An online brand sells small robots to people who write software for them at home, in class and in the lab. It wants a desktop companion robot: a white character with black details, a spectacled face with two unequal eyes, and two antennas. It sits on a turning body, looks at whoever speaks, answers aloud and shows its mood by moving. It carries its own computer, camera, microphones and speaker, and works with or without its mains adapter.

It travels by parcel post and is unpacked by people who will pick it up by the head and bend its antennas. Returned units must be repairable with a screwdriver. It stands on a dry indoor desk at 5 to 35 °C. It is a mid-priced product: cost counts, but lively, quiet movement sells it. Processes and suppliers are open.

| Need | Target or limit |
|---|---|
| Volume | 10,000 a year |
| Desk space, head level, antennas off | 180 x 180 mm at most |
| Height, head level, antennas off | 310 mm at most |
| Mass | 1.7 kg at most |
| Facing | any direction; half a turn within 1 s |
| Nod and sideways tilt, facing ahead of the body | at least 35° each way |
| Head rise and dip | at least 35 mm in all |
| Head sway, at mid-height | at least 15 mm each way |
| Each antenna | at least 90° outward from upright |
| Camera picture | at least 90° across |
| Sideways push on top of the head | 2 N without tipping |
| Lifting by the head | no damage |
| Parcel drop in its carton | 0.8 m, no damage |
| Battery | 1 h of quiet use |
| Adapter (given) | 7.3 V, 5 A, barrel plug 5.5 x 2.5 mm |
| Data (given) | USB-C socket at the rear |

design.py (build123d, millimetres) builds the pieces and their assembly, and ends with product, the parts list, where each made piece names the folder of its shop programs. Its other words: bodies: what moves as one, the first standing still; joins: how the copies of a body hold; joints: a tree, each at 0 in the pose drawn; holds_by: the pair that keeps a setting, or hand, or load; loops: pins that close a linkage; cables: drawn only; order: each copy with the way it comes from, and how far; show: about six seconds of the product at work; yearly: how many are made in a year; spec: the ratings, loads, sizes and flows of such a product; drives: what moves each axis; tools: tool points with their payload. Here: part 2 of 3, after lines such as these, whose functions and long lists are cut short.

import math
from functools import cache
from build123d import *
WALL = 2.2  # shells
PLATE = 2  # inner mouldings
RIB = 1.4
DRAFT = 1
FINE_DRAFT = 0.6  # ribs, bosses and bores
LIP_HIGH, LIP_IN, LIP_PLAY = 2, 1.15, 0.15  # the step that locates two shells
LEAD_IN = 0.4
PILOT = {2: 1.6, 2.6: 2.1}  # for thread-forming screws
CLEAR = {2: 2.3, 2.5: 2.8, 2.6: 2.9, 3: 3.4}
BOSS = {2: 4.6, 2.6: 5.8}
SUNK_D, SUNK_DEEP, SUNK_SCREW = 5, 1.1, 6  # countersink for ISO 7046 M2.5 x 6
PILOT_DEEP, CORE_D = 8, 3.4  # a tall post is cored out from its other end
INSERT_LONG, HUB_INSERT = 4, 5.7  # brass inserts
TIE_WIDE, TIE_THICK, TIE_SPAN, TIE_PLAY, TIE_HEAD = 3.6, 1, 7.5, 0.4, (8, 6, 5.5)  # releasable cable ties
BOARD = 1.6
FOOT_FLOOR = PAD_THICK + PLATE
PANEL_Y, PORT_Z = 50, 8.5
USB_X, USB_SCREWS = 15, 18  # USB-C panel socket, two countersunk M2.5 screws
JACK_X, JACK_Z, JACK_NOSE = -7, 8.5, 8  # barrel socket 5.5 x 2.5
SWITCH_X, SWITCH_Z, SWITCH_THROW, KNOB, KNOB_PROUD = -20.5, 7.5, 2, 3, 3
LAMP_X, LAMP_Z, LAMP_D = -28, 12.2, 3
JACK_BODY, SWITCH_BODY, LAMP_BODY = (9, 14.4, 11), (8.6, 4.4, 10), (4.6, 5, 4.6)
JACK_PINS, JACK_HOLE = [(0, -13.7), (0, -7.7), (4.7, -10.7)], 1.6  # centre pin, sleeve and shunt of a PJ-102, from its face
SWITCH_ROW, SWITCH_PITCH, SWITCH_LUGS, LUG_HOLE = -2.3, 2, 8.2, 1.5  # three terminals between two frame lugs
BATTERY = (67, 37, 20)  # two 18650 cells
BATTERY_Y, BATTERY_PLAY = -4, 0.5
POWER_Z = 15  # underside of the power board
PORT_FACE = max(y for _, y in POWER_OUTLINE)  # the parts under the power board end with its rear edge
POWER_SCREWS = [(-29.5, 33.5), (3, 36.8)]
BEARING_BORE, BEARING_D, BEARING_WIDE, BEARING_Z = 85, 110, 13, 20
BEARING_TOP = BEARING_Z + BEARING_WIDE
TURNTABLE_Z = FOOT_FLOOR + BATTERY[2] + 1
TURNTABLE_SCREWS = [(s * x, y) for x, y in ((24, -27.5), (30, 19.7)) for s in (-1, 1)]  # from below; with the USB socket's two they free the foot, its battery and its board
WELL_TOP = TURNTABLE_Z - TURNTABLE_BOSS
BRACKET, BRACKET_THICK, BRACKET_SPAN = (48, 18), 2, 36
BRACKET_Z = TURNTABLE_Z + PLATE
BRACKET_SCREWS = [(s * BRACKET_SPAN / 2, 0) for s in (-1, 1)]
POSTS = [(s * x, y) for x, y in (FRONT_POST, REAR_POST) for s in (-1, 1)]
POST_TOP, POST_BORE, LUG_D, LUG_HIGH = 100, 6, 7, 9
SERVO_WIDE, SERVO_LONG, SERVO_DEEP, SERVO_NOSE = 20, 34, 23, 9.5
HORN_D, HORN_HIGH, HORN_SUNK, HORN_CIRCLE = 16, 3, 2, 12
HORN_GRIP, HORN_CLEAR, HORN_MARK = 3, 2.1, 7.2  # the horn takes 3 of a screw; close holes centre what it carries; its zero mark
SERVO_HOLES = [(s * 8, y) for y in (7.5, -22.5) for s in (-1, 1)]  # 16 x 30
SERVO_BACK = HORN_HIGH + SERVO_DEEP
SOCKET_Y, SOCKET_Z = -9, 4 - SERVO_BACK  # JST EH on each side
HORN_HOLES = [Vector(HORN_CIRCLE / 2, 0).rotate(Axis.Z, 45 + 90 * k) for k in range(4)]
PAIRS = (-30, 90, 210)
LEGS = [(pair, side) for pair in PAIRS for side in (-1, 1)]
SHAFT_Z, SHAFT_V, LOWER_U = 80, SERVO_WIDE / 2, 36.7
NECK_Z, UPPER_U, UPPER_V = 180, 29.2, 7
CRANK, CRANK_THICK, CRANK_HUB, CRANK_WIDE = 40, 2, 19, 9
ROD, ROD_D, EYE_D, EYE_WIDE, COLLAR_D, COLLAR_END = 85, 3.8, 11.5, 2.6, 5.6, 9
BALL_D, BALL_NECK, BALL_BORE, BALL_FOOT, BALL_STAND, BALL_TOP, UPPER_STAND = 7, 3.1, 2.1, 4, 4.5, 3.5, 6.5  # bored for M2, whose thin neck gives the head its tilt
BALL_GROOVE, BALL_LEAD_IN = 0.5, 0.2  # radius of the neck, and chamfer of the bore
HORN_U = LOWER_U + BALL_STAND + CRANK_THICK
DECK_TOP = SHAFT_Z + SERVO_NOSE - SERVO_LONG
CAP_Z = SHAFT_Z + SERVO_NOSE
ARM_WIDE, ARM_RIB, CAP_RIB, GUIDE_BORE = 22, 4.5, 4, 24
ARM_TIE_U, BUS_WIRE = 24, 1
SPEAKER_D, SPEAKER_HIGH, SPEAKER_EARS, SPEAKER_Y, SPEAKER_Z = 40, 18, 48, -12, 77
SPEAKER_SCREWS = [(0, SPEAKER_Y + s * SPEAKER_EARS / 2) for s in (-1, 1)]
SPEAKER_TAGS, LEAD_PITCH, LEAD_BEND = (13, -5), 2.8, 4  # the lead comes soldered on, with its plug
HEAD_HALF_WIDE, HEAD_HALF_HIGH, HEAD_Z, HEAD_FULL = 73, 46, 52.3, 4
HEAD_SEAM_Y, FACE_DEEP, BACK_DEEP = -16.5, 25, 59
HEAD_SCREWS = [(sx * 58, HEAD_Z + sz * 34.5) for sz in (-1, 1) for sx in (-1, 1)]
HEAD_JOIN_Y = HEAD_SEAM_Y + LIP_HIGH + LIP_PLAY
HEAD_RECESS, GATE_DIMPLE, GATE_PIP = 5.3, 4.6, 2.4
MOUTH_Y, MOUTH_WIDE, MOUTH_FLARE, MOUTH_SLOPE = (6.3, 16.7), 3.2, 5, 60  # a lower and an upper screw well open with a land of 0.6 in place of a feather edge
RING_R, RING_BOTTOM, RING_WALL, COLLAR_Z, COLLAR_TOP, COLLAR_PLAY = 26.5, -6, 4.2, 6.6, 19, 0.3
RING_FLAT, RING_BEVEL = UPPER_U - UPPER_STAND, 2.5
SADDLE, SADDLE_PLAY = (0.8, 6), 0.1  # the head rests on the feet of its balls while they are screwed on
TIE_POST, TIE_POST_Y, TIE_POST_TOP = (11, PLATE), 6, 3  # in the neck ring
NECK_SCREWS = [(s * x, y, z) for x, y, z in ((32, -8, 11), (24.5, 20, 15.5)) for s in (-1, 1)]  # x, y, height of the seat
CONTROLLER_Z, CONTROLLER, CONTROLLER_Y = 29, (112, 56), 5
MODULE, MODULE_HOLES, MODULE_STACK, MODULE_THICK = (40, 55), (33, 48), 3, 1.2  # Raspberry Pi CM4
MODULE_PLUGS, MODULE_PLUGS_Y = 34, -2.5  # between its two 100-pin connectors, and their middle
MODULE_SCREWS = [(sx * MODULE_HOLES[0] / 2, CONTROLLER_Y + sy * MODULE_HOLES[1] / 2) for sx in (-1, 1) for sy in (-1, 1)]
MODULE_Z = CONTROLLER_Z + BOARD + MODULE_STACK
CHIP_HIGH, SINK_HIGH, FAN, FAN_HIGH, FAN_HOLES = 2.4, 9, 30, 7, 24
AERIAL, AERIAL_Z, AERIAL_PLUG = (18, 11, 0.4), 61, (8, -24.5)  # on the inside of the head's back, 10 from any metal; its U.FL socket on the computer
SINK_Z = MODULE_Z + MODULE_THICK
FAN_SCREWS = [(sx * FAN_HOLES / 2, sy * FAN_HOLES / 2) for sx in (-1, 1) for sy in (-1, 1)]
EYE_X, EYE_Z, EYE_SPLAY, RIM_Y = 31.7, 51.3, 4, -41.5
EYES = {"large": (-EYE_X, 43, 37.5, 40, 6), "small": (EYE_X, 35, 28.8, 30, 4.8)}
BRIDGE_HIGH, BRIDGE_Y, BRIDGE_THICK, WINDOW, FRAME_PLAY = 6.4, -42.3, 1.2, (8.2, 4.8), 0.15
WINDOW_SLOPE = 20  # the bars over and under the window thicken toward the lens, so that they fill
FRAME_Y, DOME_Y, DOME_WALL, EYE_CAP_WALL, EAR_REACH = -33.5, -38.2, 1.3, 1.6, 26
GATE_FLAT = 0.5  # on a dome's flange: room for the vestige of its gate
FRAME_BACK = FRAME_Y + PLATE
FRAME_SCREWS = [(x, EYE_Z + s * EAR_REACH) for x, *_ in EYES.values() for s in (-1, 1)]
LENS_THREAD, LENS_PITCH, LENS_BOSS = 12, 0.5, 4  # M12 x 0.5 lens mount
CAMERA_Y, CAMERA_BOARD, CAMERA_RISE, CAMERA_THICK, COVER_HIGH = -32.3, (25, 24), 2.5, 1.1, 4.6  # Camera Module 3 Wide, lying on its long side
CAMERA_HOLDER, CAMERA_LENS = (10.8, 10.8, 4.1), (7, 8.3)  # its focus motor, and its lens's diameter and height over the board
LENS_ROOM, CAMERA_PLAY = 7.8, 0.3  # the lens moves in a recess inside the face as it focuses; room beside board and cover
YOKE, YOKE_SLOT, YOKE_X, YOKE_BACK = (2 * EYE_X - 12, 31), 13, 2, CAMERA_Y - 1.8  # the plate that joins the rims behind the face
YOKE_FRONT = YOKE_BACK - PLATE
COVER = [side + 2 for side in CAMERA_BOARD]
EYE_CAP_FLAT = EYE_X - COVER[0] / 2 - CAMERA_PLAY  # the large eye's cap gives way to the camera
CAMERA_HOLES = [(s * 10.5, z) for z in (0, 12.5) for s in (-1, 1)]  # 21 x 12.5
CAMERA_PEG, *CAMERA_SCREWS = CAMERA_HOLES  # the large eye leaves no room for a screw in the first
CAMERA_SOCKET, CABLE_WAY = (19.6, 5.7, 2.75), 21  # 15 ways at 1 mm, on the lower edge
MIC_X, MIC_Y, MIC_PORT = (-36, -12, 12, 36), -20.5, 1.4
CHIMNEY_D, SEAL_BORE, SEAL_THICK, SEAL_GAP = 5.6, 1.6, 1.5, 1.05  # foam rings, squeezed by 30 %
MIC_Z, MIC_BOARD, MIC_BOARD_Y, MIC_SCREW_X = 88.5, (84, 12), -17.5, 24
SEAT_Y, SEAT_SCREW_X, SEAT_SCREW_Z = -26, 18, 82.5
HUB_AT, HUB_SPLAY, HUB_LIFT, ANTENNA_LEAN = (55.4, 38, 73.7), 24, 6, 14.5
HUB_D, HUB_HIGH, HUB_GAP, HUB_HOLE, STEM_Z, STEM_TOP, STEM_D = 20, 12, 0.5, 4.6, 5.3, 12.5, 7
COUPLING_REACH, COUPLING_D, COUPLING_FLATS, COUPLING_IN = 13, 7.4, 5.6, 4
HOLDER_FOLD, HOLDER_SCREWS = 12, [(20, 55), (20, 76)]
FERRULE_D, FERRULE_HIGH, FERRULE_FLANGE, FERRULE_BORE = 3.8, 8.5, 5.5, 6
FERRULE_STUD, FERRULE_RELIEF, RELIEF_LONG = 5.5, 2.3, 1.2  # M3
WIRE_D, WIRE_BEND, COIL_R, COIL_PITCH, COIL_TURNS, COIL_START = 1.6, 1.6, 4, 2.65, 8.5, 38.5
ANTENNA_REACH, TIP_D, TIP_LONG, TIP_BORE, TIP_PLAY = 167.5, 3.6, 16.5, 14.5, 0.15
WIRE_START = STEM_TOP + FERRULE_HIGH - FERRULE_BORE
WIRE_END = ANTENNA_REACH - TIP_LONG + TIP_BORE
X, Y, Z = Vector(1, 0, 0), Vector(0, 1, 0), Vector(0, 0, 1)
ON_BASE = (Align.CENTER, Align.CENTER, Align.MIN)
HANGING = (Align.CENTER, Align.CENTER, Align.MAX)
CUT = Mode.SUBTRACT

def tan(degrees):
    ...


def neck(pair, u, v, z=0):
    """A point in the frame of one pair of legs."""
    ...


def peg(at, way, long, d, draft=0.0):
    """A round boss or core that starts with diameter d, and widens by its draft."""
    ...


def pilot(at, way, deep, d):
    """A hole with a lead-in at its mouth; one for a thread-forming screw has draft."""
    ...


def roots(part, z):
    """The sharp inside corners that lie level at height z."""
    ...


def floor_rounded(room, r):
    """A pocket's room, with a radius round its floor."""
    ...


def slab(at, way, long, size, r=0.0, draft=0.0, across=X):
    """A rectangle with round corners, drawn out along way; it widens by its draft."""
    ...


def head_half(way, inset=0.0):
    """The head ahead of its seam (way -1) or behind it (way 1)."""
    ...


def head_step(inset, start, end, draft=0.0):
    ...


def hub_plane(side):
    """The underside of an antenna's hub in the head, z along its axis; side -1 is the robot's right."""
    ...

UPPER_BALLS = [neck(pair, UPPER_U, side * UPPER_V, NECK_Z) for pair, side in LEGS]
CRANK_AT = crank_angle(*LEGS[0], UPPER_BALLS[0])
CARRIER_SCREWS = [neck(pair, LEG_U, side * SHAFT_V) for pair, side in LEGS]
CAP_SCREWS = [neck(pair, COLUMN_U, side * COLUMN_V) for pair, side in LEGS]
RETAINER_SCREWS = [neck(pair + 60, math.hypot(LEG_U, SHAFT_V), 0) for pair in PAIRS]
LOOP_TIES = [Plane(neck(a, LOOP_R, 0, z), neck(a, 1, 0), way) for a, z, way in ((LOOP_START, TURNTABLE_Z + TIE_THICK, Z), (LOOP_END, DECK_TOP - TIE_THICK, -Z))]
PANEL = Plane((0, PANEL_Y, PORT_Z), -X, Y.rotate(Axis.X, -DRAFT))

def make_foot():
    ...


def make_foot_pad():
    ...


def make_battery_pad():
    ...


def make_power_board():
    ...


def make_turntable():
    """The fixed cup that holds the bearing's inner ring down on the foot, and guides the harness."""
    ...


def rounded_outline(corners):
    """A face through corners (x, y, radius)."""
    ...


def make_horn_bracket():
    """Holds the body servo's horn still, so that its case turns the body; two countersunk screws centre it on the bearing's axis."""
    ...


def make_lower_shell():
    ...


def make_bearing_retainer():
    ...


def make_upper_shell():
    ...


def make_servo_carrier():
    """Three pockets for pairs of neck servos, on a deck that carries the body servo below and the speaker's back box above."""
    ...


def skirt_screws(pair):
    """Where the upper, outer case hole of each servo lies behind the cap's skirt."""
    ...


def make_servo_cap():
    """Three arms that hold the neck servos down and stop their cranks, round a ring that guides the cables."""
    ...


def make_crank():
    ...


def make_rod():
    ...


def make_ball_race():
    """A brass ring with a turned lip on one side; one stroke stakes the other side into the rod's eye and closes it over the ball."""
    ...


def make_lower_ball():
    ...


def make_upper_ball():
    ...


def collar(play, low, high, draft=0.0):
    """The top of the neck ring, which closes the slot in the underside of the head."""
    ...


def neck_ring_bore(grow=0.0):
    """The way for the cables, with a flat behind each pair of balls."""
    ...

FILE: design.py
def neck_ring_moulding():
    high, tongue = COLLAR_Z - RING_BOTTOM, RING_FLAT - RING_WALL + 1 - TIE_POST_Y
    with BuildPart() as ring:
        add(peg((0, 0, COLLAR_Z), -Z, high, 2 * RING_R - 0.2, -FINE_DRAFT))
        add([slab(neck(pair, RING_FLAT + 10, 0, 0), way, long, (20, 40), 0, FINE_DRAFT * way.dot(-Z), neck(pair, 1, 0)) for pair in PAIRS for way, long in ((Z, COLLAR_Z), (-Z, -RING_BOTTOM))], mode=CUT)
        add([slab(neck(pair, RING_FLAT + 10, 0, RING_BOTTOM + RING_BEVEL), -Z, RING_BEVEL, (20, 40), 0, 45, neck(pair, 1, 0)) for pair in PAIRS], mode=CUT)  # clears the rods at full tilt
        for pair, side in LEGS:
            foot, out = neck(pair, RING_FLAT, side * UPPER_V), neck(pair, 1, 0)
            add(slab(foot, Z, COLLAR_Z, (2 * SADDLE[0], SADDLE[1]), 0, FINE_DRAFT, out).cut(peg(foot, out, 2 * SADDLE[0], BALL_FOOT + SADDLE_PLAY)))
        add(collar(0, COLLAR_Z, COLLAR_TOP, FINE_DRAFT))
        for x, y, z in NECK_SCREWS:  # posts between the head's floor and the controller
            inward = -Vector(x, y if y > 0 else 0).normalized()
            add([peg((x, y, COLLAR_TOP), way, long, BOSS[2.6] + 0.4, -FINE_DRAFT) for way, long in ((Z, CONTROLLER_Z - COLLAR_TOP), (-Z, COLLAR_TOP - z))])
            add(slab(Vector(x, y, COLLAR_TOP) + inward * 3.5, -Z, COLLAR_TOP - max(z, 14), (5, 4), 0, -FINE_DRAFT, inward))
        add(collar(-PLATE, COLLAR_Z + PLATE, COLLAR_TOP, DRAFT), mode=CUT)
        add(neck_ring_bore(), mode=CUT)
        add([slab((0, TIE_POST_Y + tongue / 2, RING_BOTTOM), Z, PLATE, (TIE_POST[0] - 1, tongue), 0, -DRAFT), slab((0, TIE_POST_Y, RING_BOTTOM), Z, TIE_POST_TOP - RING_BOTTOM, TIE_POST, 0, -FINE_DRAFT)])
        add([pilot((x, y, end), way, abs(end - COLLAR_TOP), PILOT[2.6]) for x, y, z in NECK_SCREWS for end, way in ((z, Z), (CONTROLLER_Z, -Z))], mode=CUT)
    return ring.part


def make_neck_ring():
    with BuildPart() as ring:
        add(neck_ring_moulding())
        add([peg(neck(pair, UPPER_U, side * UPPER_V), neck(pair, -1, 0), UPPER_U - RING_FLAT + RING_WALL + 2, 3) for pair, side in LEGS], mode=CUT)  # for M2 inserts
        add([peg(neck(pair, RING_FLAT - BALL_LEAD_IN, side * UPPER_V), neck(pair, 1, 0), 2 * BALL_LEAD_IN, 3, 45) for pair, side in LEGS], mode=CUT)
    return ring.part


# ================================================================ Head
def antenna_boss(side, inset=0.0):
    """The turret that a hub turns on; it runs straight forward into the shell."""
    top, r = hub_plane(side).offset(-HUB_GAP - inset), HUB_D / 2 - 0.2 - inset
    return Solid.make_loft([Wire.make_circle(r, top), Wire.make_circle(r + 1, top).moved(Location(-Y * 12))], ruled=True)


def at_foot_of_boss(edge):
    middles = [hub_plane(side).to_local_coords(edge @ 0.5) for side in (-1, 1)]
    return edge.length > 8 and any(4 < middle.length < HUB_D and abs(middle.Z + HUB_GAP) > 0.5 for middle in middles)


def antenna_hole(side):
    top = hub_plane(side).offset(-HUB_GAP - 1)
    return peg(top.origin - Y * 6, Y, 12, COUPLING_D + 2.6)


def holder_seat(side):
    """How far back the flange of an antenna servo's holder lies."""
    return hub_plane(side).from_local_coords((side * HOLDER_FOLD, -SERVO_LONG / 4, -COUPLING_REACH - HORN_HIGH + PLATE)).Y


def head_recesses(wall=0.0):
    """The wells of the four screws that close the head."""
    return [peg((x, HEAD_JOIN_Y + PLATE - wall, z), Y, BACK_DEEP, HEAD_RECESS + 1.5 * wall, FINE_DRAFT) for x, z in HEAD_SCREWS]


def well_mouth(x, z):
    """A round-ended notch where a screw well runs out through the skin."""
    out = Vector(math.copysign(1, x), 0, math.copysign(tan(MOUTH_SLOPE), z - HEAD_Z)).normalized()
    notch = slab(Vector(x, MOUTH_Y[z > HEAD_Z], z) + out * HEAD_RECESS * 0.75, Y, 12, (HEAD_RECESS, MOUTH_WIDE), 0, MOUTH_FLARE, out)
    return notch.fillet(MOUTH_WIDE / 2, notch.faces().sort_by(Axis.Y)[0].edges().sort_by(SortBy.LENGTH)[-2:])


def neck_screw_holes():
    return [peg((x, y, z - PLATE), -Z, z, HEAD_RECESS, FINE_DRAFT).fuse(peg((x, y, z - PLATE), Z, PLATE, CLEAR[2.6])) for x, y, z in NECK_SCREWS]


def make_head_rear():
    back, seat = HEAD_SEAM_Y + BACK_DEEP, holder_seat(1)
    holders = [(s * x, z) for x, z in HOLDER_SCREWS for s in (-1, 1)]
    pads = [slab((x, y - 4.5, z - 4), Y, 30, (8.6, 7.9), 0, FINE_DRAFT) for x, y, z in NECK_SCREWS]
    with BuildPart() as shell:
        add([head_half(1), antenna_boss(-1), antenna_boss(1)])
        fillet([edge for edge in shell.edges().filter_by(GeomType.BSPLINE) if at_foot_of_boss(edge)], 2)
        add([head_half(1, WALL), antenna_boss(-1, PLATE), antenna_boss(1, PLATE)], mode=CUT)
        inner = head_recesses(PLATE) + pads + [peg((x, seat, z), Y, back - seat, BOSS[2.6], FINE_DRAFT) for x, z in holders]
        add([piece & head_half(1, WALL / 2) for piece in inner])
        add(head_step(LIP_IN - LIP_PLAY, HEAD_SEAM_Y, HEAD_JOIN_Y, -DRAFT), mode=CUT)
        add(head_recesses() + [peg((x, HEAD_JOIN_Y, z), Y, PLATE, CLEAR[2.6]) for x, z in HEAD_SCREWS], mode=CUT)
        add([well_mouth(x, z) for x, z in HEAD_SCREWS], mode=CUT)
        add([pilot((x, seat, z), Y, back - seat - WALL, PILOT[2.6]) for x, z in holders], mode=CUT)
        add([antenna_hole(-1), antenna_hole(1), collar(COLLAR_PLAY, 0, COLLAR_TOP + 2), *neck_screw_holes()], mode=CUT)
        add(peg((0, back, HEAD_Z), -Y, 0.4, GATE_DIMPLE, -30).cut(peg((0, back, HEAD_Z), -Y, 0.4, GATE_PIP)), mode=CUT)
    return shell.part


def spectacles(play):
    """The outline of both rims and the bridge."""
    with BuildSketch(Plane.XZ) as outline:
        for x, rim, *_ in EYES.values():
            with Locations((x, EYE_Z)):
                Circle(rim / 2 + play)
        with Locations((0, EYE_Z)):
            Rectangle(2 * EYE_X, BRIDGE_HIGH + 2 * play)
        fillet([v for v in outline.vertices() if abs(abs(v.Y - EYE_Z) - BRIDGE_HIGH / 2 - play) < 0.01], 2 - play)
    return outline.sketch.face()


def mic_ports():
    return [peg((x, MIC_Y, MIC_Z), Z, 15, MIC_PORT, FINE_DRAFT) for x in MIC_X]


def lens_room():
    return peg((0, BRIDGE_Y + BRIDGE_THICK, EYE_Z), Y, WALL, LENS_ROOM, DRAFT)

def make_head_front():
    seats = [(s * SEAT_SCREW_X, SEAT_SCREW_Z) for s in (-1, 1)]
    bosses = [(HEAD_SCREWS, HEAD_JOIN_Y, 2.6, 10), (FRAME_SCREWS, FRAME_Y, 2, 5), (seats, SEAT_Y, 2, 9)]
    opening = spectacles(FRAME_PLAY)
    with BuildPart() as shell:
        add(head_half(-1))
        add(head_step(LIP_IN, HEAD_SEAM_Y, HEAD_SEAM_Y + LIP_HIGH, -DRAFT))
        add([head_half(-1, WALL), head_step(WALL, HEAD_SEAM_Y, HEAD_SEAM_Y + LIP_HIGH)], mode=CUT)
        within = head_half(-1, WALL / 2).fuse(head_step(WALL / 2, HEAD_SEAM_Y, HEAD_JOIN_Y))
        add([peg((x, y, z), -Y, FACE_DEEP, BOSS[screw] + 0.8 * (screw > 2), FINE_DRAFT) & within for places, y, screw, _ in bosses for x, z in places])
        add([pilot((x, y, z), -Y, deep, PILOT[screw]) for places, y, screw, deep in bosses for x, z in places], mode=CUT)
        extrude(opening, amount=FACE_DEEP * 2, dir=-Y, mode=CUT)
        add([collar(COLLAR_PLAY, 0, COLLAR_TOP), lens_room(), *mic_ports()], mode=CUT)
    return shell.part


def make_spectacle_frame():
    outline, rims = spectacles(0), []
    for x, rim, opening, dome, _ in EYES.values():  # each rim follows the crown of the face
        ring = peg((x, FRAME_Y, EYE_Z), -Y, 15, rim + 0.1, -FINE_DRAFT).cut(peg((x, DOME_Y, EYE_Z), -Y, 15, opening, DRAFT * 4))
        ring = ring.split(Plane((x, RIM_Y, EYE_Z), z_dir=-Y.rotate(Axis.Z, math.copysign(EYE_SPLAY, x))), Keep.BOTTOM)
        rims.append(ring.fillet(0.7, ring.faces().sort_by(Axis.Y)[0].edges()))
    with BuildPart() as frame:
        add(slab((YOKE_X, YOKE_BACK, EYE_Z), -Y, PLATE, YOKE, 0, -DRAFT))
        add(slab((YOKE_X, YOKE_FRONT, EYE_Z), Y, PLATE, (2 * EYE_X, YOKE_SLOT), 0, DRAFT), mode=CUT)
        for x, rim, *_ in EYES.values():
            add([peg((x, FRAME_Y, EYE_Z), Y, PLATE, rim + 0.1, -FINE_DRAFT), slab((x, FRAME_Y, EYE_Z), Y, PLATE, (7, 2 * EAR_REACH + 7), 3.4, -DRAFT)])
        add(slab((0, FRAME_Y, EYE_Z + CAMERA_RISE), Y, PLATE, [side + 2 * CAMERA_PLAY for side in COVER], 0, DRAFT), mode=CUT)  # room for the camera
        bridge = Solid.extrude(outline.moved(Location(Y * BRIDGE_Y)), Y * BRIDGE_THICK) & slab((2, BRIDGE_Y, EYE_Z), Y, BRIDGE_THICK, (29, 11))
        add([*rims, bridge.cut(*[peg((x, BRIDGE_Y, EYE_Z), Y, BRIDGE_THICK, rim - 2) for x, rim, *_ in EYES.values()])])
        for x, z in CAMERA_HOLES:  # the camera's upper posts stand on the plate, its lower ones on the bridge
            if z:
                add([peg((x, y, EYE_Z + z), way, long, BOSS[2] - 0.3, -DRAFT) for y, way, long in ((YOKE_BACK, Y, CAMERA_Y - YOKE_BACK), (YOKE_FRONT, -Y, 2))])
                add([pilot((x, y, EYE_Z + z), way, abs(y - YOKE_FRONT), PILOT[2]) for y, way in ((CAMERA_Y, -Y), (YOKE_FRONT - 2, Y))], mode=CUT)
            else:
                add(peg((x, CAMERA_Y, EYE_Z), -Y, CAMERA_Y - BRIDGE_Y - BRIDGE_THICK, BOSS[2] - 0.6, FINE_DRAFT))
        add(pilot((CAMERA_SCREWS[0][0], CAMERA_Y, EYE_Z), -Y, PILOT_DEEP, PILOT[2]), mode=CUT)
        add([peg((x, DOME_Y, EYE_Z), Y, FRAME_BACK - DOME_Y, dome + 0.3, DRAFT) for x, _, _, dome, _ in EYES.values()], mode=CUT)
        add(peg((CAMERA_PEG[0], CAMERA_Y, EYE_Z), Y, CAMERA_THICK, 1.9, -3 * DRAFT))
        add([peg((x, FRAME_Y, z), Y, PLATE, CLEAR[2]) for x, z in FRAME_SCREWS], mode=CUT)
        add(peg((0, BRIDGE_Y, EYE_Z), Y, BRIDGE_THICK, WINDOW[0], -30) & slab((0, BRIDGE_Y, EYE_Z), Y, BRIDGE_THICK, (WINDOW[0] + 1, WINDOW[1]), 0, -WINDOW_SLOPE), mode=CUT)
    return frame.part


def eye_dome(eye):
    _, _, opening, d, rise = EYES[eye]
    r = opening / 2 - 0.2
    with BuildPart() as dome:
        with BuildSketch(Plane.XZ):
            with BuildLine():
                TangentArc((0, rise), (r, 0), tangent=(1, 0))
                Polyline((r, 0), (d / 2, 0), (d / 2, -DOME_WALL), (r - 0.4, -DOME_WALL))
                TangentArc((0, rise - DOME_WALL), (r - 0.4, -DOME_WALL), tangent=(1, 0))
                Line((0, rise - DOME_WALL), (0, rise))
            make_face()
        revolve(axis=Axis.Z)
        split(bisect_by=Plane.YZ.offset(d / 2 - GATE_FLAT), keep=Keep.BOTTOM)
    return dome.part


def make_large_dome():
    return eye_dome("large")


def make_small_dome():
    return eye_dome("small")


def eye_cap(eye, bore=LENS_THREAD, draft=0.0):
    """A black cup that holds the dome in its rim and carries the dummy lens."""
    d, high = EYES[eye][3], FRAME_BACK - DOME_Y - DOME_WALL
    with BuildPart() as cap:
        with BuildSketch():
            Circle(d / 2)
            SlotCenterToCenter(2 * EAR_REACH, 7, rotation=90)
            with GridLocations(0, 2 * EAR_REACH, 1, 2):
                Circle(CLEAR[2] / 2, mode=CUT)
        extrude(amount=-EYE_CAP_WALL)
        Cone(d / 2, d / 2 - high * tan(DRAFT), high, align=ON_BASE)
        room = peg((0, 0, 0), Z, high, d - 2 * EYE_CAP_WALL, DRAFT * 4)
        if d / 2 > EYE_CAP_FLAT:
            split(bisect_by=Plane((EYE_CAP_FLAT, 0, -EYE_CAP_WALL), z_dir=X.rotate(Axis.Y, -DRAFT)), keep=Keep.BOTTOM)
            room = room.split(Plane((EYE_CAP_FLAT - EYE_CAP_WALL, 0, 0), z_dir=X.rotate(Axis.Y, DRAFT)), Keep.BOTTOM)
        add(floor_rounded(room, EYE_CAP_WALL / 2), mode=CUT)
        Cylinder(LENS_THREAD / 2 + EYE_CAP_WALL, LENS_BOSS - EYE_CAP_WALL, align=ON_BASE)
        fillet([edge for edge in roots(cap.part, 0) if edge.is_closed], EYE_CAP_WALL / 2)
        add(peg((0, 0, -EYE_CAP_WALL), Z, LENS_BOSS, bore, draft), mode=CUT)
    return cap.part


def make_large_eye_cap():
    return eye_cap("large")


def make_small_eye_cap():
    return eye_cap("small")


def camera_cable_way():
    return slab((0, CAMERA_RISE - CAMERA_BOARD[1] / 2, 0), -Z, COVER_HIGH - RIB, (CABLE_WAY, 6), 0, -DRAFT)


def make_camera_cover():
    """A tray over the back of the camera and its socket, open below for the flat cable."""
    with BuildPart() as cover:
        add(slab((0, CAMERA_RISE, 0), -Z, COVER_HIGH, COVER, 2.5, -DRAFT))
        add(slab((0, CAMERA_RISE, 0), -Z, COVER_HIGH - RIB, [side - 2 * RIB for side in COVER], 1.2, -DRAFT), mode=CUT)
        add([peg((x, y, 0), -Z, COVER_HIGH, BOSS[2], FINE_DRAFT) for x, y in CAMERA_HOLES])
        fillet(roots(cover.part, RIB - COVER_HIGH), RIB / 2)
        add([peg((x, y, 0), -Z, COVER_HIGH, CLEAR[2], -FINE_DRAFT) for x, y in CAMERA_HOLES], mode=CUT)
        add(camera_cable_way(), mode=CUT)
    return cover.part


def seat_ear_holes():
    return [peg((s * SEAT_SCREW_X, SEAT_Y - 1, SEAT_SCREW_Z), Y, PLATE + 2, CLEAR[2]) for s in (-1, 1)]


def chimney_top(x):
    """The seat of a foam ring, parallel to the inside of the crown."""
    at, outward = max(head_half(-1, WALL).find_intersection_points(Axis((x, MIC_Y, MIC_Z), Z)), key=lambda hit: hit[0].Z)
    return Plane(at - Z * SEAL_GAP, z_dir=outward)


def make_microphone_seal():
    with BuildPart() as seal:
        with BuildSketch():
            Circle(CHIMNEY_D / 2)
            Circle(SEAL_BORE / 2, mode=CUT)
        extrude(amount=SEAL_THICK)
    return seal.part


def make_microphone_seat():
    """Carries the microphone board under the crown, with a chimney from each microphone to its port, sealed at both ends."""
    front, rear = SEAT_Y - 0.3, MIC_BOARD_Y + MIC_BOARD[1] / 2
    with BuildPart() as seat:
        with BuildSketch(Plane.XY.offset(MIC_Z)):
            with Locations((0, (front + rear) / 2)):
                RectangleRounded(MIC_BOARD[0], rear - front, 2)
        extrude(amount=PLATE)
        ear = (7, PLATE + 2 * (MIC_Z - SEAT_SCREW_Z) * tan(FINE_DRAFT))
        add([slab((s * SEAT_SCREW_X, SEAT_Y + PLATE / 2, MIC_Z), -Z, MIC_Z - SEAT_SCREW_Z + 3, ear, 0, -FINE_DRAFT) for s in (-1, 1)])
        add([peg((x, MIC_Y, MIC_Z + PLATE), Z, 8, CHIMNEY_D + 0.2, -DRAFT).split(chimney_top(x), Keep.BOTTOM) for x in MIC_X])
        add([peg((s * MIC_SCREW_X, MIC_BOARD_Y, MIC_Z + PLATE), Z, 3, BOSS[2]) for s in (-1, 1)])
        add([peg((x, MIC_Y, MIC_Z), Z, SEAL_GAP, CHIMNEY_D + 0.2, -DRAFT) for x in MIC_X], mode=CUT)  # for the rings that seal on the board
        add([pilot((s * MIC_SCREW_X, MIC_BOARD_Y, MIC_Z), Z, PLATE + 3, PILOT[2]) for s in (-1, 1)] + mic_ports() + seat_ear_holes(), mode=CUT)
    return seat.part


MIC_BOARD_SCREWS = [(s * MIC_SCREW_X, 0) for s in (-1, 1)]


def make_microphone_board():
    with BuildPart() as board:
        with BuildSketch():
            RectangleRounded(*MIC_BOARD, 2)
            with Locations(*MIC_BOARD_SCREWS):
                Circle(CLEAR[2] / 2, mode=CUT)
        extrude(amount=BOARD)
    return board.part


def make_controller_board():
    with BuildPart() as board:
        with BuildSketch():
            with Locations((0, CONTROLLER_Y)):
                RectangleRounded(*CONTROLLER, 8)
            with Locations(*[(x, y) for x, y, _ in NECK_SCREWS]):
                Circle(CLEAR[2.6] / 2, mode=CUT)
            with Locations(*MODULE_SCREWS):
                Circle(CLEAR[2.5] / 2, mode=CUT)
        extrude(amount=BOARD)
    return board.part


# ================================================================ Antennas
def antenna_servo_plane(side):
    return hub_plane(side).offset(-COUPLING_REACH)


def holder_holes(side):
    """The three holes of the servo's case that its holder uses."""
    return [(x, y) for x, y in SERVO_HOLES if y < 0 or x * side > 0]


def make_left_holder():
    """A folded plate, in the servo's frame: one wing on the servo's front, one on two bosses of the rear shell."""
    servo, seat = antenna_servo_plane(1), holder_seat(1)
    low, high = SERVO_NOSE - SERVO_LONG - 1.5, SERVO_NOSE + 1.5
    flange = servo.to_local_coords(Solid.make_box(60, PLATE, 80, Plane((0, seat - PLATE, 30))))
    screws = [servo.to_local_coords(Vector(x, seat - PLATE / 2, z)) for x, z in HOLDER_SCREWS]
    with BuildPart() as holder:
        with BuildSketch(Plane.XY.offset(-HORN_HIGH)):
            add(rounded_outline([(-11, low, 2), (HOLDER_FOLD + 1, low, 0.2), (HOLDER_FOLD + 1, high, 0.2), (4.5, high, 2), (4.5, -SERVO_NOSE, 0.5), (-11, -SERVO_NOSE, 2)]))
            Circle(HORN_D / 2 + 0.4, mode=CUT)
            with Locations(*holder_holes(1)):
                Circle(CLEAR[2] / 2, mode=CUT)
        extrude(amount=PLATE)
        start, end = SERVO_WIDE / 2 + 1, max(p.X for p in screws) + 5
        add(slab(((start + end) / 2, (low + high) / 2, -20), Z, 30, (end - start, high - low), 1) & flange)
        add([slab((p.X, p.Y, -20), Z, 30, (CLEAR[2.6] + PLATE * tan(HUB_SPLAY) + 0.3, CLEAR[2.6] + 0.3), 1.5) for p in screws], mode=CUT)
    return holder.part


def make_right_holder():
    with BuildPart() as holder:
        add(make_left_holder().mirror(Plane.YZ))
    return holder.part


def coupling_key(play, start, long):
    """The end of the coupling, with two flats that turn the hub."""
    return peg((0, 0, start), Z, long, COUPLING_D - 0.3 + play) & slab((0, 0, start), Z, long, (COUPLING_D + 2, COUPLING_FLATS + play))


def make_antenna_coupling():
    with BuildPart() as coupling:
        Cylinder(HORN_D / 2, PLATE, align=ON_BASE)
        add([peg((0, 0, PLATE), Z, COUPLING_REACH - PLATE, COUPLING_D, -FINE_DRAFT), coupling_key(0, COUPLING_REACH, COUPLING_IN)])
        chamfer(coupling.faces().sort_by(Axis.Z)[-1].edges(), LEAD_IN)
        add([peg(p, Z, PLATE, HORN_CLEAR) for p in HORN_HOLES], mode=CUT)
        add(peg((0, 0, 0), Z, COUPLING_REACH - 3.5, 4, -FINE_DRAFT), mode=CUT)
        add(pilot((0, 0, COUPLING_REACH + COUPLING_IN), -Z, 6, PILOT[2]), mode=CUT)
    return coupling.part


def hub_dome(inset=0.0):
    r, skirt = HUB_D / 2 - inset, HUB_HIGH - HUB_D / 2
    return peg((0, 0, 0), Z, skirt, 2 * r).fuse(Solid.make_sphere(r, Plane.XY.offset(skirt), 0, 90))


def stem_hole():
    return pilot((0, STEM_TOP, STEM_Z), -Y, HUB_INSERT, 4).fuse(peg((0, STEM_TOP, STEM_Z), -Y, HUB_INSERT + 1.8, 3.3))


def make_antenna_hub():
    with BuildPart() as hub:
        add([hub_dome(), peg((0, STEM_TOP, STEM_Z), -Y, STEM_TOP - 4, STEM_D, 4)])
        with BuildSketch():  # cored out, except under the stem
            Circle(HUB_D / 2 - 1.8)
            Circle(COUPLING_D / 2 + 1.4, mode=CUT)
            Rectangle(STEM_D, HUB_D, align=(Align.CENTER, Align.MIN), mode=CUT)
        extrude(amount=5.5, taper=4, mode=CUT)
        add([coupling_key(0.15, 0, COUPLING_IN), peg((0, 0, 0), Z, HUB_HIGH, CLEAR[2]), stem_hole()], mode=CUT)
        add(peg((0, 0, COUPLING_IN + PLATE), Z, HUB_HIGH, HUB_HOLE - 0.2, DRAFT), mode=CUT)
    return hub.part


def make_ferrule():
    with BuildPart() as ferrule:
        with BuildSketch(Plane.XZ):
            Polygon((0, -FERRULE_STUD), (1.2, -FERRULE_STUD), (1.5, 0.3 - FERRULE_STUD), (1.5, -RELIEF_LONG), (FERRULE_RELIEF / 2, -RELIEF_LONG), (FERRULE_RELIEF / 2, 0),
                    (FERRULE_FLANGE / 2, 0), (FERRULE_FLANGE / 2, 1),
                    (FERRULE_D / 2, 1), (FERRULE_D / 2, FERRULE_HIGH - 0.3), (FERRULE_D / 2 - 0.3, FERRULE_HIGH), (0, FERRULE_HIGH), align=None)
        revolve(axis=Axis.Z)
        with Locations((0, 0, FERRULE_HIGH)):
            Hole(WIRE_D / 2, FERRULE_BORE)
    return ferrule.part


def wire_moves():
    """Up from the ferrule, out to the coil, round it, back to the middle and up to the tip."""
    swing = (COIL_R**2 - WIRE_BEND**2) / (2 * COIL_R)
    angle = 90 + math.degrees(math.atan2(swing, WIRE_BEND))
    return [("feed", COIL_START - WIRE_BEND - WIRE_START), ("bend", 90, WIRE_BEND, 0), ("turn", 90), ("bend", angle, swing, 0), ("bend", 360 * COIL_TURNS, COIL_R, COIL_PITCH),
            ("bend", angle, swing, 0), ("turn", 90), ("bend", 90, WIRE_BEND, 0), ("feed", WIRE_END - COIL_START - COIL_TURNS * COIL_PITCH - WIRE_BEND)]


def make_antenna_wire():
    at, heading, toward, path = Vector(), Z, X, []
    for move, *numbers in wire_moves():
        if move == "feed":
            path.append(Edge.make_line(at, at + heading * numbers[0]))
        elif move == "turn":
            toward = toward.rotate(Axis((0, 0, 0), heading), numbers[0])
        else:
            angle, r, pitch = numbers
            axis, centre, count = Axis((0, 0, 0), heading.cross(toward)), at + toward * r, math.ceil(angle / 180)
            for k in range(count):
                turns = [angle * (k + i / 8) / count for i in range(9)]
                ways = [heading.rotate(axis, a) + axis.direction * (pitch / math.tau / r * (1e-6 < a < angle - 1e-6)) for a in (turns[0], turns[-1])]
                points = [centre - toward.rotate(axis, a) * r + axis.direction * (pitch * a / 360) for a in turns]
                path.append(Edge.make_spline(points, ways, parameters=[math.radians(a) * r for a in turns], scale=False))
            heading, toward = heading.rotate(axis, angle), toward.rotate(axis, angle)
        at = path[-1] @ 1
    across, skins, rings = X, [], []
    for edge in path:
        steps = 1 if edge.geom_type == GeomType.LINE else 8
        for k in range(bool(rings), steps + 1):
            way = edge % (k / steps)
            across = (across - way * across.dot(way)).normalized()
            rings.append(Wire.make_circle(WIRE_D / 2, Plane(edge @ (k / steps), across, way)))
        skins += Shell.make_loft(rings[-steps - 1:]).faces()
    with BuildPart() as wire:
        add(Solid(Shell([Face(rings[0]), *skins, Face(rings[-1])])), clean=False)
    return wire.part


def make_antenna_tip():
    with BuildPart() as tip:
        Cone(TIP_D / 2, TIP_D / 2 - TIP_LONG * tan(0.5), TIP_LONG, align=ON_BASE)
        fillet(tip.edges().sort_by(Axis.Z)[-1], 1.5)
        Cylinder((WIRE_D + TIP_PLAY) / 2, TIP_BORE, align=ON_BASE, mode=CUT)
    return tip.part


# ================================================================ Bought parts
def make_screw(d, long, forming=True):
    """A cross-recessed pan head screw, thread-forming or ISO 7045."""
    head, high = (1.9 * d, 0.83 * d) if forming else {2: (4, 1.6), 2.5: (5, 2.1), 3: (5.6, 2.4)}[d]
    point, tip = (0.8 * d, 0.1 * d) if forming else (0.12 * d, 0.38 * d)
    with BuildPart() as screw:
        with BuildSketch(Plane.XZ):
            Polygon((0, -long), (tip, -long), (d / 2, point - long), (d / 2, 0), (head / 2, 0), (head / 2, high * 0.45), (head * 0.43, high * 0.8), (head * 0.29, high), (0, high), align=None)
        revolve(axis=Axis.Z)
        with BuildSketch(Plane.XY.offset(high)):
            Rectangle(head * 0.52, d * 0.24)
            Rectangle(d * 0.24, head * 0.52)
        extrude(amount=-high * 0.6, mode=CUT)
    return screw.part


def make_sunk_screw(long):
    """A cross-recessed countersunk screw, ISO 7046 M2.5, from the top of its head."""
    d, head = 2.5, 4.7
    with BuildPart() as screw:
        with BuildSketch(Plane.XZ):
            rim = (SUNK_D - head) / 2
            Polygon((0, -long), (d / 2 - 0.3, -long), (d / 2, 0.3 - long), (d / 2, (d - SUNK_D) / 2), (head / 2, -rim), (head / 2, 0), (0, 0), align=None)
        revolve(axis=Axis.Z)
        with BuildSketch():
            Rectangle(d, d * 0.24)
            Rectangle(d * 0.24, d)
        extrude(amount=-1, mode=CUT)
    return screw.part


def make_sleeve(bore, d, long):
    """A brass insert or spacer."""
    with BuildPart() as sleeve:
        Cylinder(d / 2, long, align=HANGING)
        Cylinder(bore / 2, long, align=HANGING, mode=CUT)
    return sleeve.part


def make_tie(wide, high):
    """A cable tie, drawn shut round so much room."""
    with BuildPart() as tie:
        with BuildSketch(Plane.XZ):
            with Locations((0, high / 2)):
                RectangleRounded(wide + 2 * TIE_THICK, high + 2 * TIE_THICK, TIE_THICK)
                Rectangle(wide, high, mode=CUT)
        extrude(amount=TIE_WIDE / 2, both=True)
        with Locations((0, 0, high)):
            Box(*TIE_HEAD, align=ON_BASE)
    return tie.part


def make_servo_case():
    with BuildPart() as case:
        with BuildSketch(Plane.XY.offset(-HORN_HIGH)):
            with Locations((0, SERVO_NOSE - SERVO_LONG / 2)):
                RectangleRounded(SERVO_WIDE, SERVO_LONG, 1.5)
        extrude(amount=-SERVO_DEEP)
        add(peg((0, 0, -HORN_HIGH), -Z, HORN_SUNK + 0.1, HORN_D + 0.1), mode=CUT)
        add([peg((x, y, z), way, 7, PILOT[2]) for x, y in SERVO_HOLES for z, way in ((-HORN_HIGH, -Z), (-SERVO_BACK, Z))], mode=CUT)
        with Locations(*[(s * SERVO_WIDE / 2, SOCKET_Y, SOCKET_Z - 1) for s in (-1, 1)]):
            Box(6, 10.5, 7, mode=CUT)
    return case.part


def make_servo_horn():
    with BuildPart() as horn:
        Cylinder(HORN_D / 2, HORN_HIGH + HORN_SUNK, align=HANGING)
        add([peg(p, -Z, HORN_GRIP + 0.5, PILOT[2]) for p in HORN_HOLES] + [peg((0, 0, 0), -Z, 1, 5.5), peg((HORN_MARK, 0, 0), -Z, 0.3, 1)], mode=CUT)
    return horn.part


def bearing_ring(inside, outside, sealed):
    with BuildPart() as ring:
        Cylinder(outside / 2, BEARING_WIDE, align=ON_BASE)
        Cylinder(inside / 2, BEARING_WIDE, align=ON_BASE, mode=CUT)
        chamfer(ring.edges().filter_by(GeomType.CIRCLE).group_by(SortBy.RADIUS)[-1 if sealed else 0], 0.6)
        if sealed:
            with Locations((0, 0, 0), (0, 0, BEARING_WIDE)):
                Cylinder(outside / 2 - 3.8, 1, mode=CUT)
    return ring.part


def make_bearing_inner():
    return bearing_ring(BEARING_BORE, BEARING_BORE + 7.6, False)


def make_bearing_outer():
    return bearing_ring(BEARING_BORE + 7.7, BEARING_D, True)


def make_battery():
    with BuildPart() as battery:
        with BuildSketch(Plane.YZ):
            RectangleRounded(*BATTERY[1:], 6, align=(Align.CENTER, Align.MIN))
        extrude(amount=BATTERY[0] / 2, both=True)
    return battery.part


def make_usb_socket():
    """The panel end of the USB-C extension; its mouth is 8.4 x 2.6."""
    with BuildPart() as socket:
        with BuildSketch():
            SlotCenterToCenter(USB_SCREWS, 7)
            with GridLocations(USB_SCREWS, 0, 2, 1):
                Circle(2.5 / 2, mode=CUT)
        extrude(amount=-5)
        add([slab((0, 0, 0), -Z, 14, (12, 7), 2), slab((0, 0, 0), Z, PLATE, (9, 3.2), 1.4)])
        add(slab((0, 0, PLATE), -Z, 6.5, (8.4, 2.6), 1.2).cut(slab((0, 0, 0.5), -Z, 5, (6.7, 0.7))), mode=CUT)
    return socket.part


def make_jack():
    with BuildPart() as jack:
        with Locations((0, 0, POWER_Z - JACK_Z)):
            Box(*JACK_BODY, align=(Align.CENTER, Align.MAX, Align.MAX))
        add(peg((0, 0, 0), Y, PANEL_Y - PORT_FACE + 0.3, JACK_NOSE))
        add([peg((x, y, POWER_Z - JACK_Z - 2), Z, BOARD + 3, JACK_HOLE - 0.3) for x, y in JACK_PINS])
        add(peg((0, -8, 0), Y, 12, 5.7).cut(peg((0, -8, 0), Y, 9, 2.5)), mode=CUT)
    return jack.part


def make_switch_case():
    with BuildPart() as case:
        with Locations((0, 0, POWER_Z - SWITCH_Z)):
            Box(*SWITCH_BODY, align=(Align.CENTER, Align.MAX, Align.MAX))
        add([peg((s * SWITCH_LUGS / 2, SWITCH_ROW, POWER_Z - SWITCH_Z - 2), Z, BOARD + 3, LUG_HOLE - 0.3) for s in (-1, 1)])
        Box(KNOB + SWITCH_THROW, 3, KNOB + 0.1, align=(Align.CENTER, Align.MAX, Align.CENTER), mode=CUT)
    return case.part


def make_switch_knob():
    with BuildPart() as knob:
        with Locations((0, -2.95, 0)):
            Box(KNOB, 2.95 + PANEL_Y - PORT_FACE + KNOB_PROUD, KNOB, align=(Align.CENTER, Align.MIN, Align.CENTER))
    return knob.part


def make_lamp():
    with BuildPart() as lamp:
        with Locations((0, 0, POWER_Z - LAMP_Z)):
            Box(*LAMP_BODY, align=(Align.CENTER, Align.MAX, Align.MAX))
        add(peg((0, 0, 0), Y, 3.2, LAMP_D))
        fillet(lamp.edges().sort_by(Axis.Y)[-1], 1.2)
    return lamp.part


def make_speaker():
    with BuildPart() as speaker:
        with BuildSketch():
            SlotCenterToCenter(SPEAKER_EARS, 7, rotation=90)
            Circle(SPEAKER_D / 2)
            with GridLocations(0, SPEAKER_EARS, 1, 2):
                Circle(CLEAR[2.6] / 2, mode=CUT)
        extrude(amount=PLATE)
        with BuildSketch(Plane.XZ):
            Polygon((0, PLATE - SPEAKER_HIGH), (11, PLATE - SPEAKER_HIGH), (11, -8), (18.5, 0), (0, 0), align=None)
        revolve(axis=Axis.Z)
        with Locations((SPEAKER_TAGS[0], SPEAKER_TAGS[1] - SPEAKER_Y, -SPEAKER_HIGH / 2)):
            Box(6, 1.5, 7, align=ON_BASE)  # solder tags
        with BuildSketch(Plane.XZ):
            Polygon((0, -1.5), (4, -2), (7, -4), (16, PLATE - 0.5), (18, PLATE), (0, PLATE), align=None)
        revolve(axis=Axis.Z, mode=CUT)
    return speaker.part


def make_dummy_lens():
    with BuildPart() as lens:
        Cylinder(LENS_THREAD / 2, 8, align=HANGING)
        with BuildSketch(Plane.XZ):
            with BuildLine():
                Polyline((0, 5.5), (0, 0), (7.5, 0), (7.5, 4), (6.5, 4), (6.5, 3.5), (5.5, 3.5))
                TangentArc((0, 5.5), (5.5, 3.5), tangent=(1, 0))
            make_face()
        revolve(axis=Axis.Z)
    return lens.part


def make_camera():
    with BuildPart() as camera:
        with BuildSketch():
            with Locations((0, CAMERA_RISE)):
                RectangleRounded(*CAMERA_BOARD, 2)
            with Locations(*CAMERA_HOLES):
                Circle(2.2 / 2, mode=CUT)
        extrude(amount=-CAMERA_THICK)
        Box(*CAMERA_HOLDER, align=ON_BASE)
        Cylinder(CAMERA_LENS[0] / 2, CAMERA_LENS[1], align=ON_BASE)
        with Locations((0, CAMERA_RISE + (CAMERA_SOCKET[1] - CAMERA_BOARD[1]) / 2, -CAMERA_THICK)):
            Box(*CAMERA_SOCKET, align=HANGING)
    return camera.part


def make_computer():
    with BuildPart() as module:
        with BuildSketch():
            RectangleRounded(*MODULE, 3)
            with GridLocations(*MODULE_HOLES, 2, 2):
                Circle(2.7 / 2, mode=CUT)
        extrude(amount=MODULE_THICK)
        with Locations((0, MODULE_PLUGS_Y)), GridLocations(MODULE_PLUGS, 0, 2, 1):
            Box(3.4, 22.6, MODULE_STACK, align=HANGING)
        with Locations((0, 0, MODULE_THICK)):
            Box(15, 15, CHIP_HIGH, align=ON_BASE)
            with Locations((0, 16), (0, -17)):
                Box(14, 11, 1.2, align=ON_BASE)
            with Locations(AERIAL_PLUG):
                Cylinder(1, 1.2, align=ON_BASE)
    return module.part


def make_heat_sink():
    with BuildPart() as sink:
        with BuildSketch(Plane.XY.offset(CHIP_HIGH)):
            RectangleRounded(*MODULE, 3)
            with Locations((AERIAL_PLUG[0], -MODULE[1] / 2)):
                RectangleRounded(9, 13, 2, mode=CUT)  # over the aerial's socket
        extrude(amount=1.5)
        with Locations((0, 0, CHIP_HIGH)), GridLocations(3, 0, 11, 1):
            Box(1, 41, SINK_HIGH - CHIP_HIGH, align=ON_BASE)
        with GridLocations(*MODULE_HOLES, 2, 2):
            Cylinder(2.6, 6, align=ON_BASE)
            Cylinder(2.5 / 2, 6, align=ON_BASE, mode=CUT)
        add([peg((x, y, CHIP_HIGH), Z, SINK_HIGH - CHIP_HIGH, 5.4) for x, y in FAN_SCREWS])
        add([peg((x, y, CHIP_HIGH), Z, SINK_HIGH - CHIP_HIGH, 2.5) for x, y in FAN_SCREWS], mode=CUT)
    return sink.part

def make_fan():
    with BuildPart() as fan:
        with BuildSketch():
            RectangleRounded(FAN, FAN, 3)
            Circle(FAN / 2 - 1, mode=CUT)
            with Locations(*FAN_SCREWS):
                Circle(CLEAR[2.5] / 2, mode=CUT)
            Circle(7)
        extrude(amount=FAN_HIGH)
        with PolarLocations(10.3, 3):
            Box(8.4, 1.5, 1, align=ON_BASE)
        with Locations((0, 0, 4)), PolarLocations(9.8, 7):
            Box(7, 5.5, 0.6, rotation=(40, 0, 0))
    return fan.part


def make_aerial():
    with BuildPart() as aerial:
        Box(*AERIAL, align=ON_BASE)
    return aerial.part


# ================================================================ Where each copy lies
def seat(at, way=Z):
    """The place of a screw whose head faces along way."""
    return Plane(at, z_dir=way).location


def rod_place(lower, upper, pair):
    along, out = (upper - lower).normalized(), neck(pair, 1, 0)
    return Plane(lower, along, out - along * out.dot(along)).location


HEAD = Pos(0, 0, NECK_Z)
BODY_SERVO = Plane((0, 0, BRACKET_Z + BRACKET_THICK), X, -Z).location
NECK_SERVOS = [Plane(neck(pair, HORN_U, side * SHAFT_V, SHAFT_Z), neck(pair, 0, -1), neck(pair, -1, 0)).location for pair, side in LEGS]
CRANKS = [servo * Rot(0, 0, 90 + side * (90 - CRANK_AT)) for servo, (_, side) in zip(NECK_SERVOS, LEGS)]
LOWER_BALLS = [crank * Pos(CRANK, 0, CRANK_THICK + BALL_STAND) for crank in CRANKS]
HEAD_BALLS = [seat(at, neck(pair, 1, 0)) for at, (pair, _) in zip(UPPER_BALLS, LEGS)]
RODS = [rod_place(lower.position, upper, pair) for lower, upper, (pair, _) in zip(LOWER_BALLS, UPPER_BALLS, LEGS)]
RACES = [rod * Pos(x, 0, 0) for x in (0, ROD) for rod in RODS]
SIDES = (-1, 1)
ANTENNA_SERVOS = [HEAD * antenna_servo_plane(side).location for side in SIDES]
COUPLINGS = [servo * Rot(0, 0, side * ANTENNA_LEAN) for servo, side in zip(ANTENNA_SERVOS, SIDES)]
HUBS = [coupling * Pos(0, 0, COUPLING_REACH) for coupling in COUPLINGS]
STEMS = [hub * Pos(0, 0, STEM_Z) * Rot(-90, 0, 0) for hub in HUBS]
USB = PANEL.location * Pos(-USB_X, 0, -PLATE)
CAMERA = HEAD * Plane((0, CAMERA_Y, EYE_Z), X, -Y).location
COOLER = HEAD * Pos(0, CONTROLLER_Y, SINK_Z)
AERIAL_Y = HEAD_SEAM_Y + BACK_DEEP - WALL


def on_eye(eye, y):
    return HEAD * Plane((EYES[eye][0], y, EYE_Z), X, -Y).location


if __name__ == "__main__":
    screw_2x5, screw_2x6, screw_2x8, screw_2x10, screw_26x8, screw_26x10 = (make_screw(d, long) for d, long in ((2, 5), (2, 6), (2, 8), (2, 10), (2.6, 8), (2.6, 10)))
    screw_m2x10, screw_m2x14, screw_m25x10, screw_m25x12, screw_m3x6 = (make_screw(d, long, False) for d, long in ((2, 10), (2, 14), (2.5, 10), (2.5, 12), (3, 6)))
    sunk_screw = make_sunk_screw(SUNK_SCREW)
    insert_m2, insert_m3, hub_insert = make_sleeve(2, 3, INSERT_LONG), make_sleeve(3, 4, INSERT_LONG), make_sleeve(3, 4, HUB_INSERT)
    spacer, seal, lower_ball, upper_ball = make_sleeve(2.7, 5, MODULE_STACK), make_microphone_seal(), make_lower_ball(), make_upper_ball()
    loop_tie, arm_tie, neck_tie = make_tie(TIE_SPAN, 4.4), make_tie(TIE_SPAN, PLATE + CAP_RIB + BUS_WIRE + 0.5), make_tie(TIE_POST[0], TIE_POST[0])
    case, horn, crank, rod, race, lens = make_servo_case(), make_servo_horn(), make_crank(), make_rod(), make_ball_race(), make_dummy_lens()
    coupling, hub, ferrule, wire, tip, battery_pad = make_antenna_coupling(), make_antenna_hub(), make_ferrule(), make_antenna_wire(), make_antenna_tip(), make_battery_pad()
    assembly = Compound(children=[
        make_foot_pad(),  # Foot pad-1
        make_foot(),  # Foot-1
        USB * make_usb_socket(),  # USB socket-1
        *[USB * Pos(s * USB_SCREWS / 2, 0, PLATE) * sunk_screw for s in SIDES],  # USB screw
        Pos(0, 0, POWER_Z) * make_power_board(),  # Power board-1
        Pos(JACK_X, PORT_FACE, JACK_Z) * make_jack(),  # Power jack-1
        Pos(SWITCH_X, PORT_FACE, SWITCH_Z) * make_switch_case(),  # Power switch-1
        Pos(SWITCH_X - SWITCH_THROW / 2, PORT_FACE, SWITCH_Z) * make_switch_knob(),  # Switch knob-1
        Pos(LAMP_X, PORT_FACE, LAMP_Z) * make_lamp(),  # Power lamp-1
        *[Pos(x, y, POWER_Z + BOARD) * screw_26x8 for x, y in POWER_SCREWS],  # Power board screw
        Pos(0, BATTERY_Y, FOOT_FLOOR) * make_battery(),  # Battery-1
        Pos(0, BATTERY_Y - 9, FOOT_FLOOR + BATTERY[2]) * battery_pad,  # Battery pad-1
        Pos(0, 0, BEARING_Z) * make_bearing_inner(),  # Bearing inner ring-1
        Pos(0, 0, BEARING_Z) * make_bearing_outer(),  # Bearing outer ring-1
        make_turntable(),  # Turntable-1
        *[seat((x, y, WELL_TOP - PLATE), -Z) * screw_26x8 for x, y in TURNTABLE_SCREWS],  # Foot screw
        Pos(0, 0, BRACKET_Z) * make_horn_bracket(),  # Horn bracket-1
        *[seat((x, y, TURNTABLE_Z), -Z) * sunk_screw for x, y in BRACKET_SCREWS],  # Bracket screw
        BODY_SERVO * horn,  # Body horn-1
        *[BODY_SERVO * Pos(p + Z * BRACKET_THICK) * screw_2x5 for p in HORN_HOLES],  # Body horn screw
        BODY_SERVO * case,  # Body servo-1
        *[Pos(x, -y, DECK_TOP) * screw_2x8 for x, y in SERVO_HOLES],  # Body servo screw
        make_lower_shell(),  # Lower shell-1
        Pos(0, 0, BEARING_TOP) * make_bearing_retainer(),  # Bearing retainer-1
        *[Pos(p + Z * (BEARING_TOP + PLATE)) * screw_26x8 for p in RETAINER_SCREWS],  # Retainer screw
        make_servo_carrier(),  # Servo carrier-1
        *[Pos(p + Z * (BEARING_TOP + 2 * PLATE)) * screw_26x10 for p in CARRIER_SCREWS],  # Carrier screw
        *[place.location * loop_tie for place in LOOP_TIES],  # Loop tie
        Pos(0, SPEAKER_Y, SPEAKER_Z) * make_speaker(),  # Speaker-1
        *[Pos(x, y, SPEAKER_Z + PLATE) * screw_26x8 for x, y in SPEAKER_SCREWS],  # Speaker screw
        *[place * case for place in NECK_SERVOS],  # Neck servo
        *[place * horn for place in CRANKS],  # Neck horn
        *[place * crank for place in CRANKS],  # Crank
        *[place * Pos(p + Z * CRANK_THICK) * screw_2x5 for place in CRANKS for p in HORN_HOLES],  # Crank screw
        Pos(0, 0, CAP_Z) * make_servo_cap(),  # Servo cap-1
        *[Pos(p + Z * (CAP_Z + PLATE)) * screw_26x8 for p in CAP_SCREWS],  # Cap screw
        *[seat(at + Z * CAP_Z, neck(pair, 1, 0)) * screw_2x6 for pair in PAIRS for at in skirt_screws(pair)],  # Neck servo screw
        *[Plane(neck(pair, ARM_TIE_U, 0, CAP_Z), neck(pair, 0, 1), Z).location * arm_tie for pair in PAIRS],  # Arm tie
        *[place * rod for place in RODS],  # Rod
        *[place * race for place in RACES],  # Ball race
        *[place * lower_ball for place in LOWER_BALLS],  # Lower ball
        *[place * upper_ball for place in HEAD_BALLS],  # Upper ball
        *[place * Pos(0, 0, BALL_TOP) * screw_m2x10 for place in LOWER_BALLS],  # Lower ball screw
        *[place * Pos(0, 0, BALL_TOP) * screw_m2x14 for place in HEAD_BALLS],  # Upper ball screw
        make_upper_shell(),  # Upper shell-1
        *[seat((x, y, POST_TOP), -Z) * insert_m3 for x, y in POSTS],  # Shell insert
        *[seat((x, y, POST_TOP - PLATE), -Z) * screw_m3x6 for x, y in POSTS],  # Shell screw
        HEAD * make_neck_ring(),  # Neck ring-1
        *[place * Pos(0, 0, -UPPER_STAND) * insert_m2 for place in HEAD_BALLS],  # Neck insert
        HEAD * Plane((0, TIE_POST_Y + PLATE / 2, RING_BOTTOM + PLATE + TIE_WIDE), X, -Y).location * neck_tie,  # Neck tie-1
        HEAD * Pos(0, 0, CONTROLLER_Z) * make_controller_board(),  # Controller board-1
        *[HEAD * Pos(x, y, CONTROLLER_Z + BOARD) * screw_26x8 for x, y, _ in NECK_SCREWS],  # Controller screw
        *[HEAD * Pos(x, y, MODULE_Z) * spacer for x, y in MODULE_SCREWS],  # Computer spacer
        HEAD * Pos(0, CONTROLLER_Y, MODULE_Z) * make_computer(),  # Computer-1
        COOLER * make_heat_sink(),  # Heat sink-1
        *[HEAD * seat((x, y, CONTROLLER_Z), -Z) * screw_m25x10 for x, y in MODULE_SCREWS],  # Computer screw
        COOLER * Pos(0, 0, SINK_HIGH) * make_fan(),  # Fan-1
        *[COOLER * Pos(x, y, SINK_HIGH + FAN_HIGH) * screw_m25x12 for x, y in FAN_SCREWS],  # Fan screw
        HEAD * make_head_rear(),  # Head rear-1
        *[HEAD * seat((x, y, z - PLATE), -Z) * screw_26x8 for x, y, z in NECK_SCREWS],  # Neck screw
        *[place * case for place in ANTENNA_SERVOS],  # Antenna servo
        ANTENNA_SERVOS[0] * make_right_holder(),  # Right holder-1
        ANTENNA_SERVOS[1] * make_left_holder(),  # Left holder-1
        *[place * Pos(x, y, PLATE - HORN_HIGH) * screw_2x8 for place, side in zip(ANTENNA_SERVOS, SIDES) for x, y in holder_holes(side)],  # Antenna servo screw
        *[HEAD * seat((side * x, holder_seat(1) - PLATE, z), -Y) * screw_26x8 for side in SIDES for x, z in HOLDER_SCREWS],  # Holder screw
        *[place * horn for place in COUPLINGS],  # Antenna horn
        *[place * coupling for place in COUPLINGS],  # Antenna coupling
        *[place * Pos(p + Z * PLATE) * screw_2x5 for place in COUPLINGS for p in HORN_HOLES],  # Coupling screw
        *[place * hub for place in HUBS],  # Antenna hub
        *[place * Pos(0, 0, COUPLING_IN + PLATE) * screw_2x6 for place in HUBS],  # Hub screw
        *[place * Pos(0, 0, STEM_TOP) * hub_insert for place in STEMS],  # Hub insert
        *[place * Pos(0, 0, STEM_TOP) * ferrule for place in STEMS],  # Ferrule
        *[place * Pos(0, 0, WIRE_START) * wire for place in STEMS],  # Antenna wire
        *[place * Pos(0, 0, ANTENNA_REACH - TIP_LONG) * tip for place in STEMS],  # Antenna tip
        HEAD * make_head_front(),  # Head front-1
        *[HEAD * seat((x, HEAD_JOIN_Y + PLATE, z), Y) * screw_26x8 for x, z in HEAD_SCREWS],  # Head screw
        HEAD * make_spectacle_frame(),  # Spectacle frame-1
        on_eye("large", DOME_Y) * make_large_dome(),  # Large dome-1
        on_eye("small", DOME_Y) * make_small_dome(),  # Small dome-1
        on_eye("large", FRAME_BACK) * make_large_eye_cap(),  # Large eye cap-1
        on_eye("small", FRAME_BACK) * make_small_eye_cap(),  # Small eye cap-1
        *[on_eye(eye, FRAME_BACK + EYE_CAP_WALL - LENS_BOSS) * lens for eye in EYES],  # Dummy lens
        *[HEAD * seat((x, FRAME_BACK + EYE_CAP_WALL, z), Y) * screw_2x8 for x, z in FRAME_SCREWS],  # Frame screw
        CAMERA * make_camera(),  # Camera-1
        CAMERA * Pos(0, 0, -CAMERA_THICK) * make_camera_cover(),  # Camera cover-1
        *[CAMERA * seat((x, y, -CAMERA_THICK - COVER_HIGH), -Z) * screw_2x10 for x, y in CAMERA_SCREWS],  # Camera screw
        HEAD * make_microphone_seat(),  # Microphone seat-1
        *[HEAD * chimney_top(x).location * seal for x in MIC_X],  # Microphone seal
        *[HEAD * seat((x, MIC_Y, MIC_Z + SEAL_GAP), -Z) * seal for x in MIC_X],  # Microphone seal
        *[HEAD * seat((s * SEAT_SCREW_X, SEAT_Y + PLATE, SEAT_SCREW_Z), Y) * screw_2x8 for s in SIDES],  # Seat screw
        HEAD * Pos(0, MIC_BOARD_Y, MIC_Z) * Rot(0, 180, 0) * make_microphone_board(),  # Microphone board-1
        *[HEAD * seat((x, MIC_BOARD_Y, MIC_Z - BOARD), -Z) * screw_2x6 for x, _ in MIC_BOARD_SCREWS],  # Microphone screw
        HEAD * Plane((0, AERIAL_Y, AERIAL_Z), X, -Y).location * make_aerial(),  # Radio aerial-1
    ])


# ================================================================ The product
WHITE, BLACK, RED = "#f1eff2 plastic", "#101011 plastic", "#c02018"
SIX = range(1, 7)


def made(name, material, finish, **more):
    return {name: {"folder": name.lower().replace(" ", "_"), "material": material, "finish": finish, **more}}


def bought(name, what, material, finish, grams, **more):
    return {name: {"bought": what, "material": material, "finish": finish, "grams": grams, **more}}
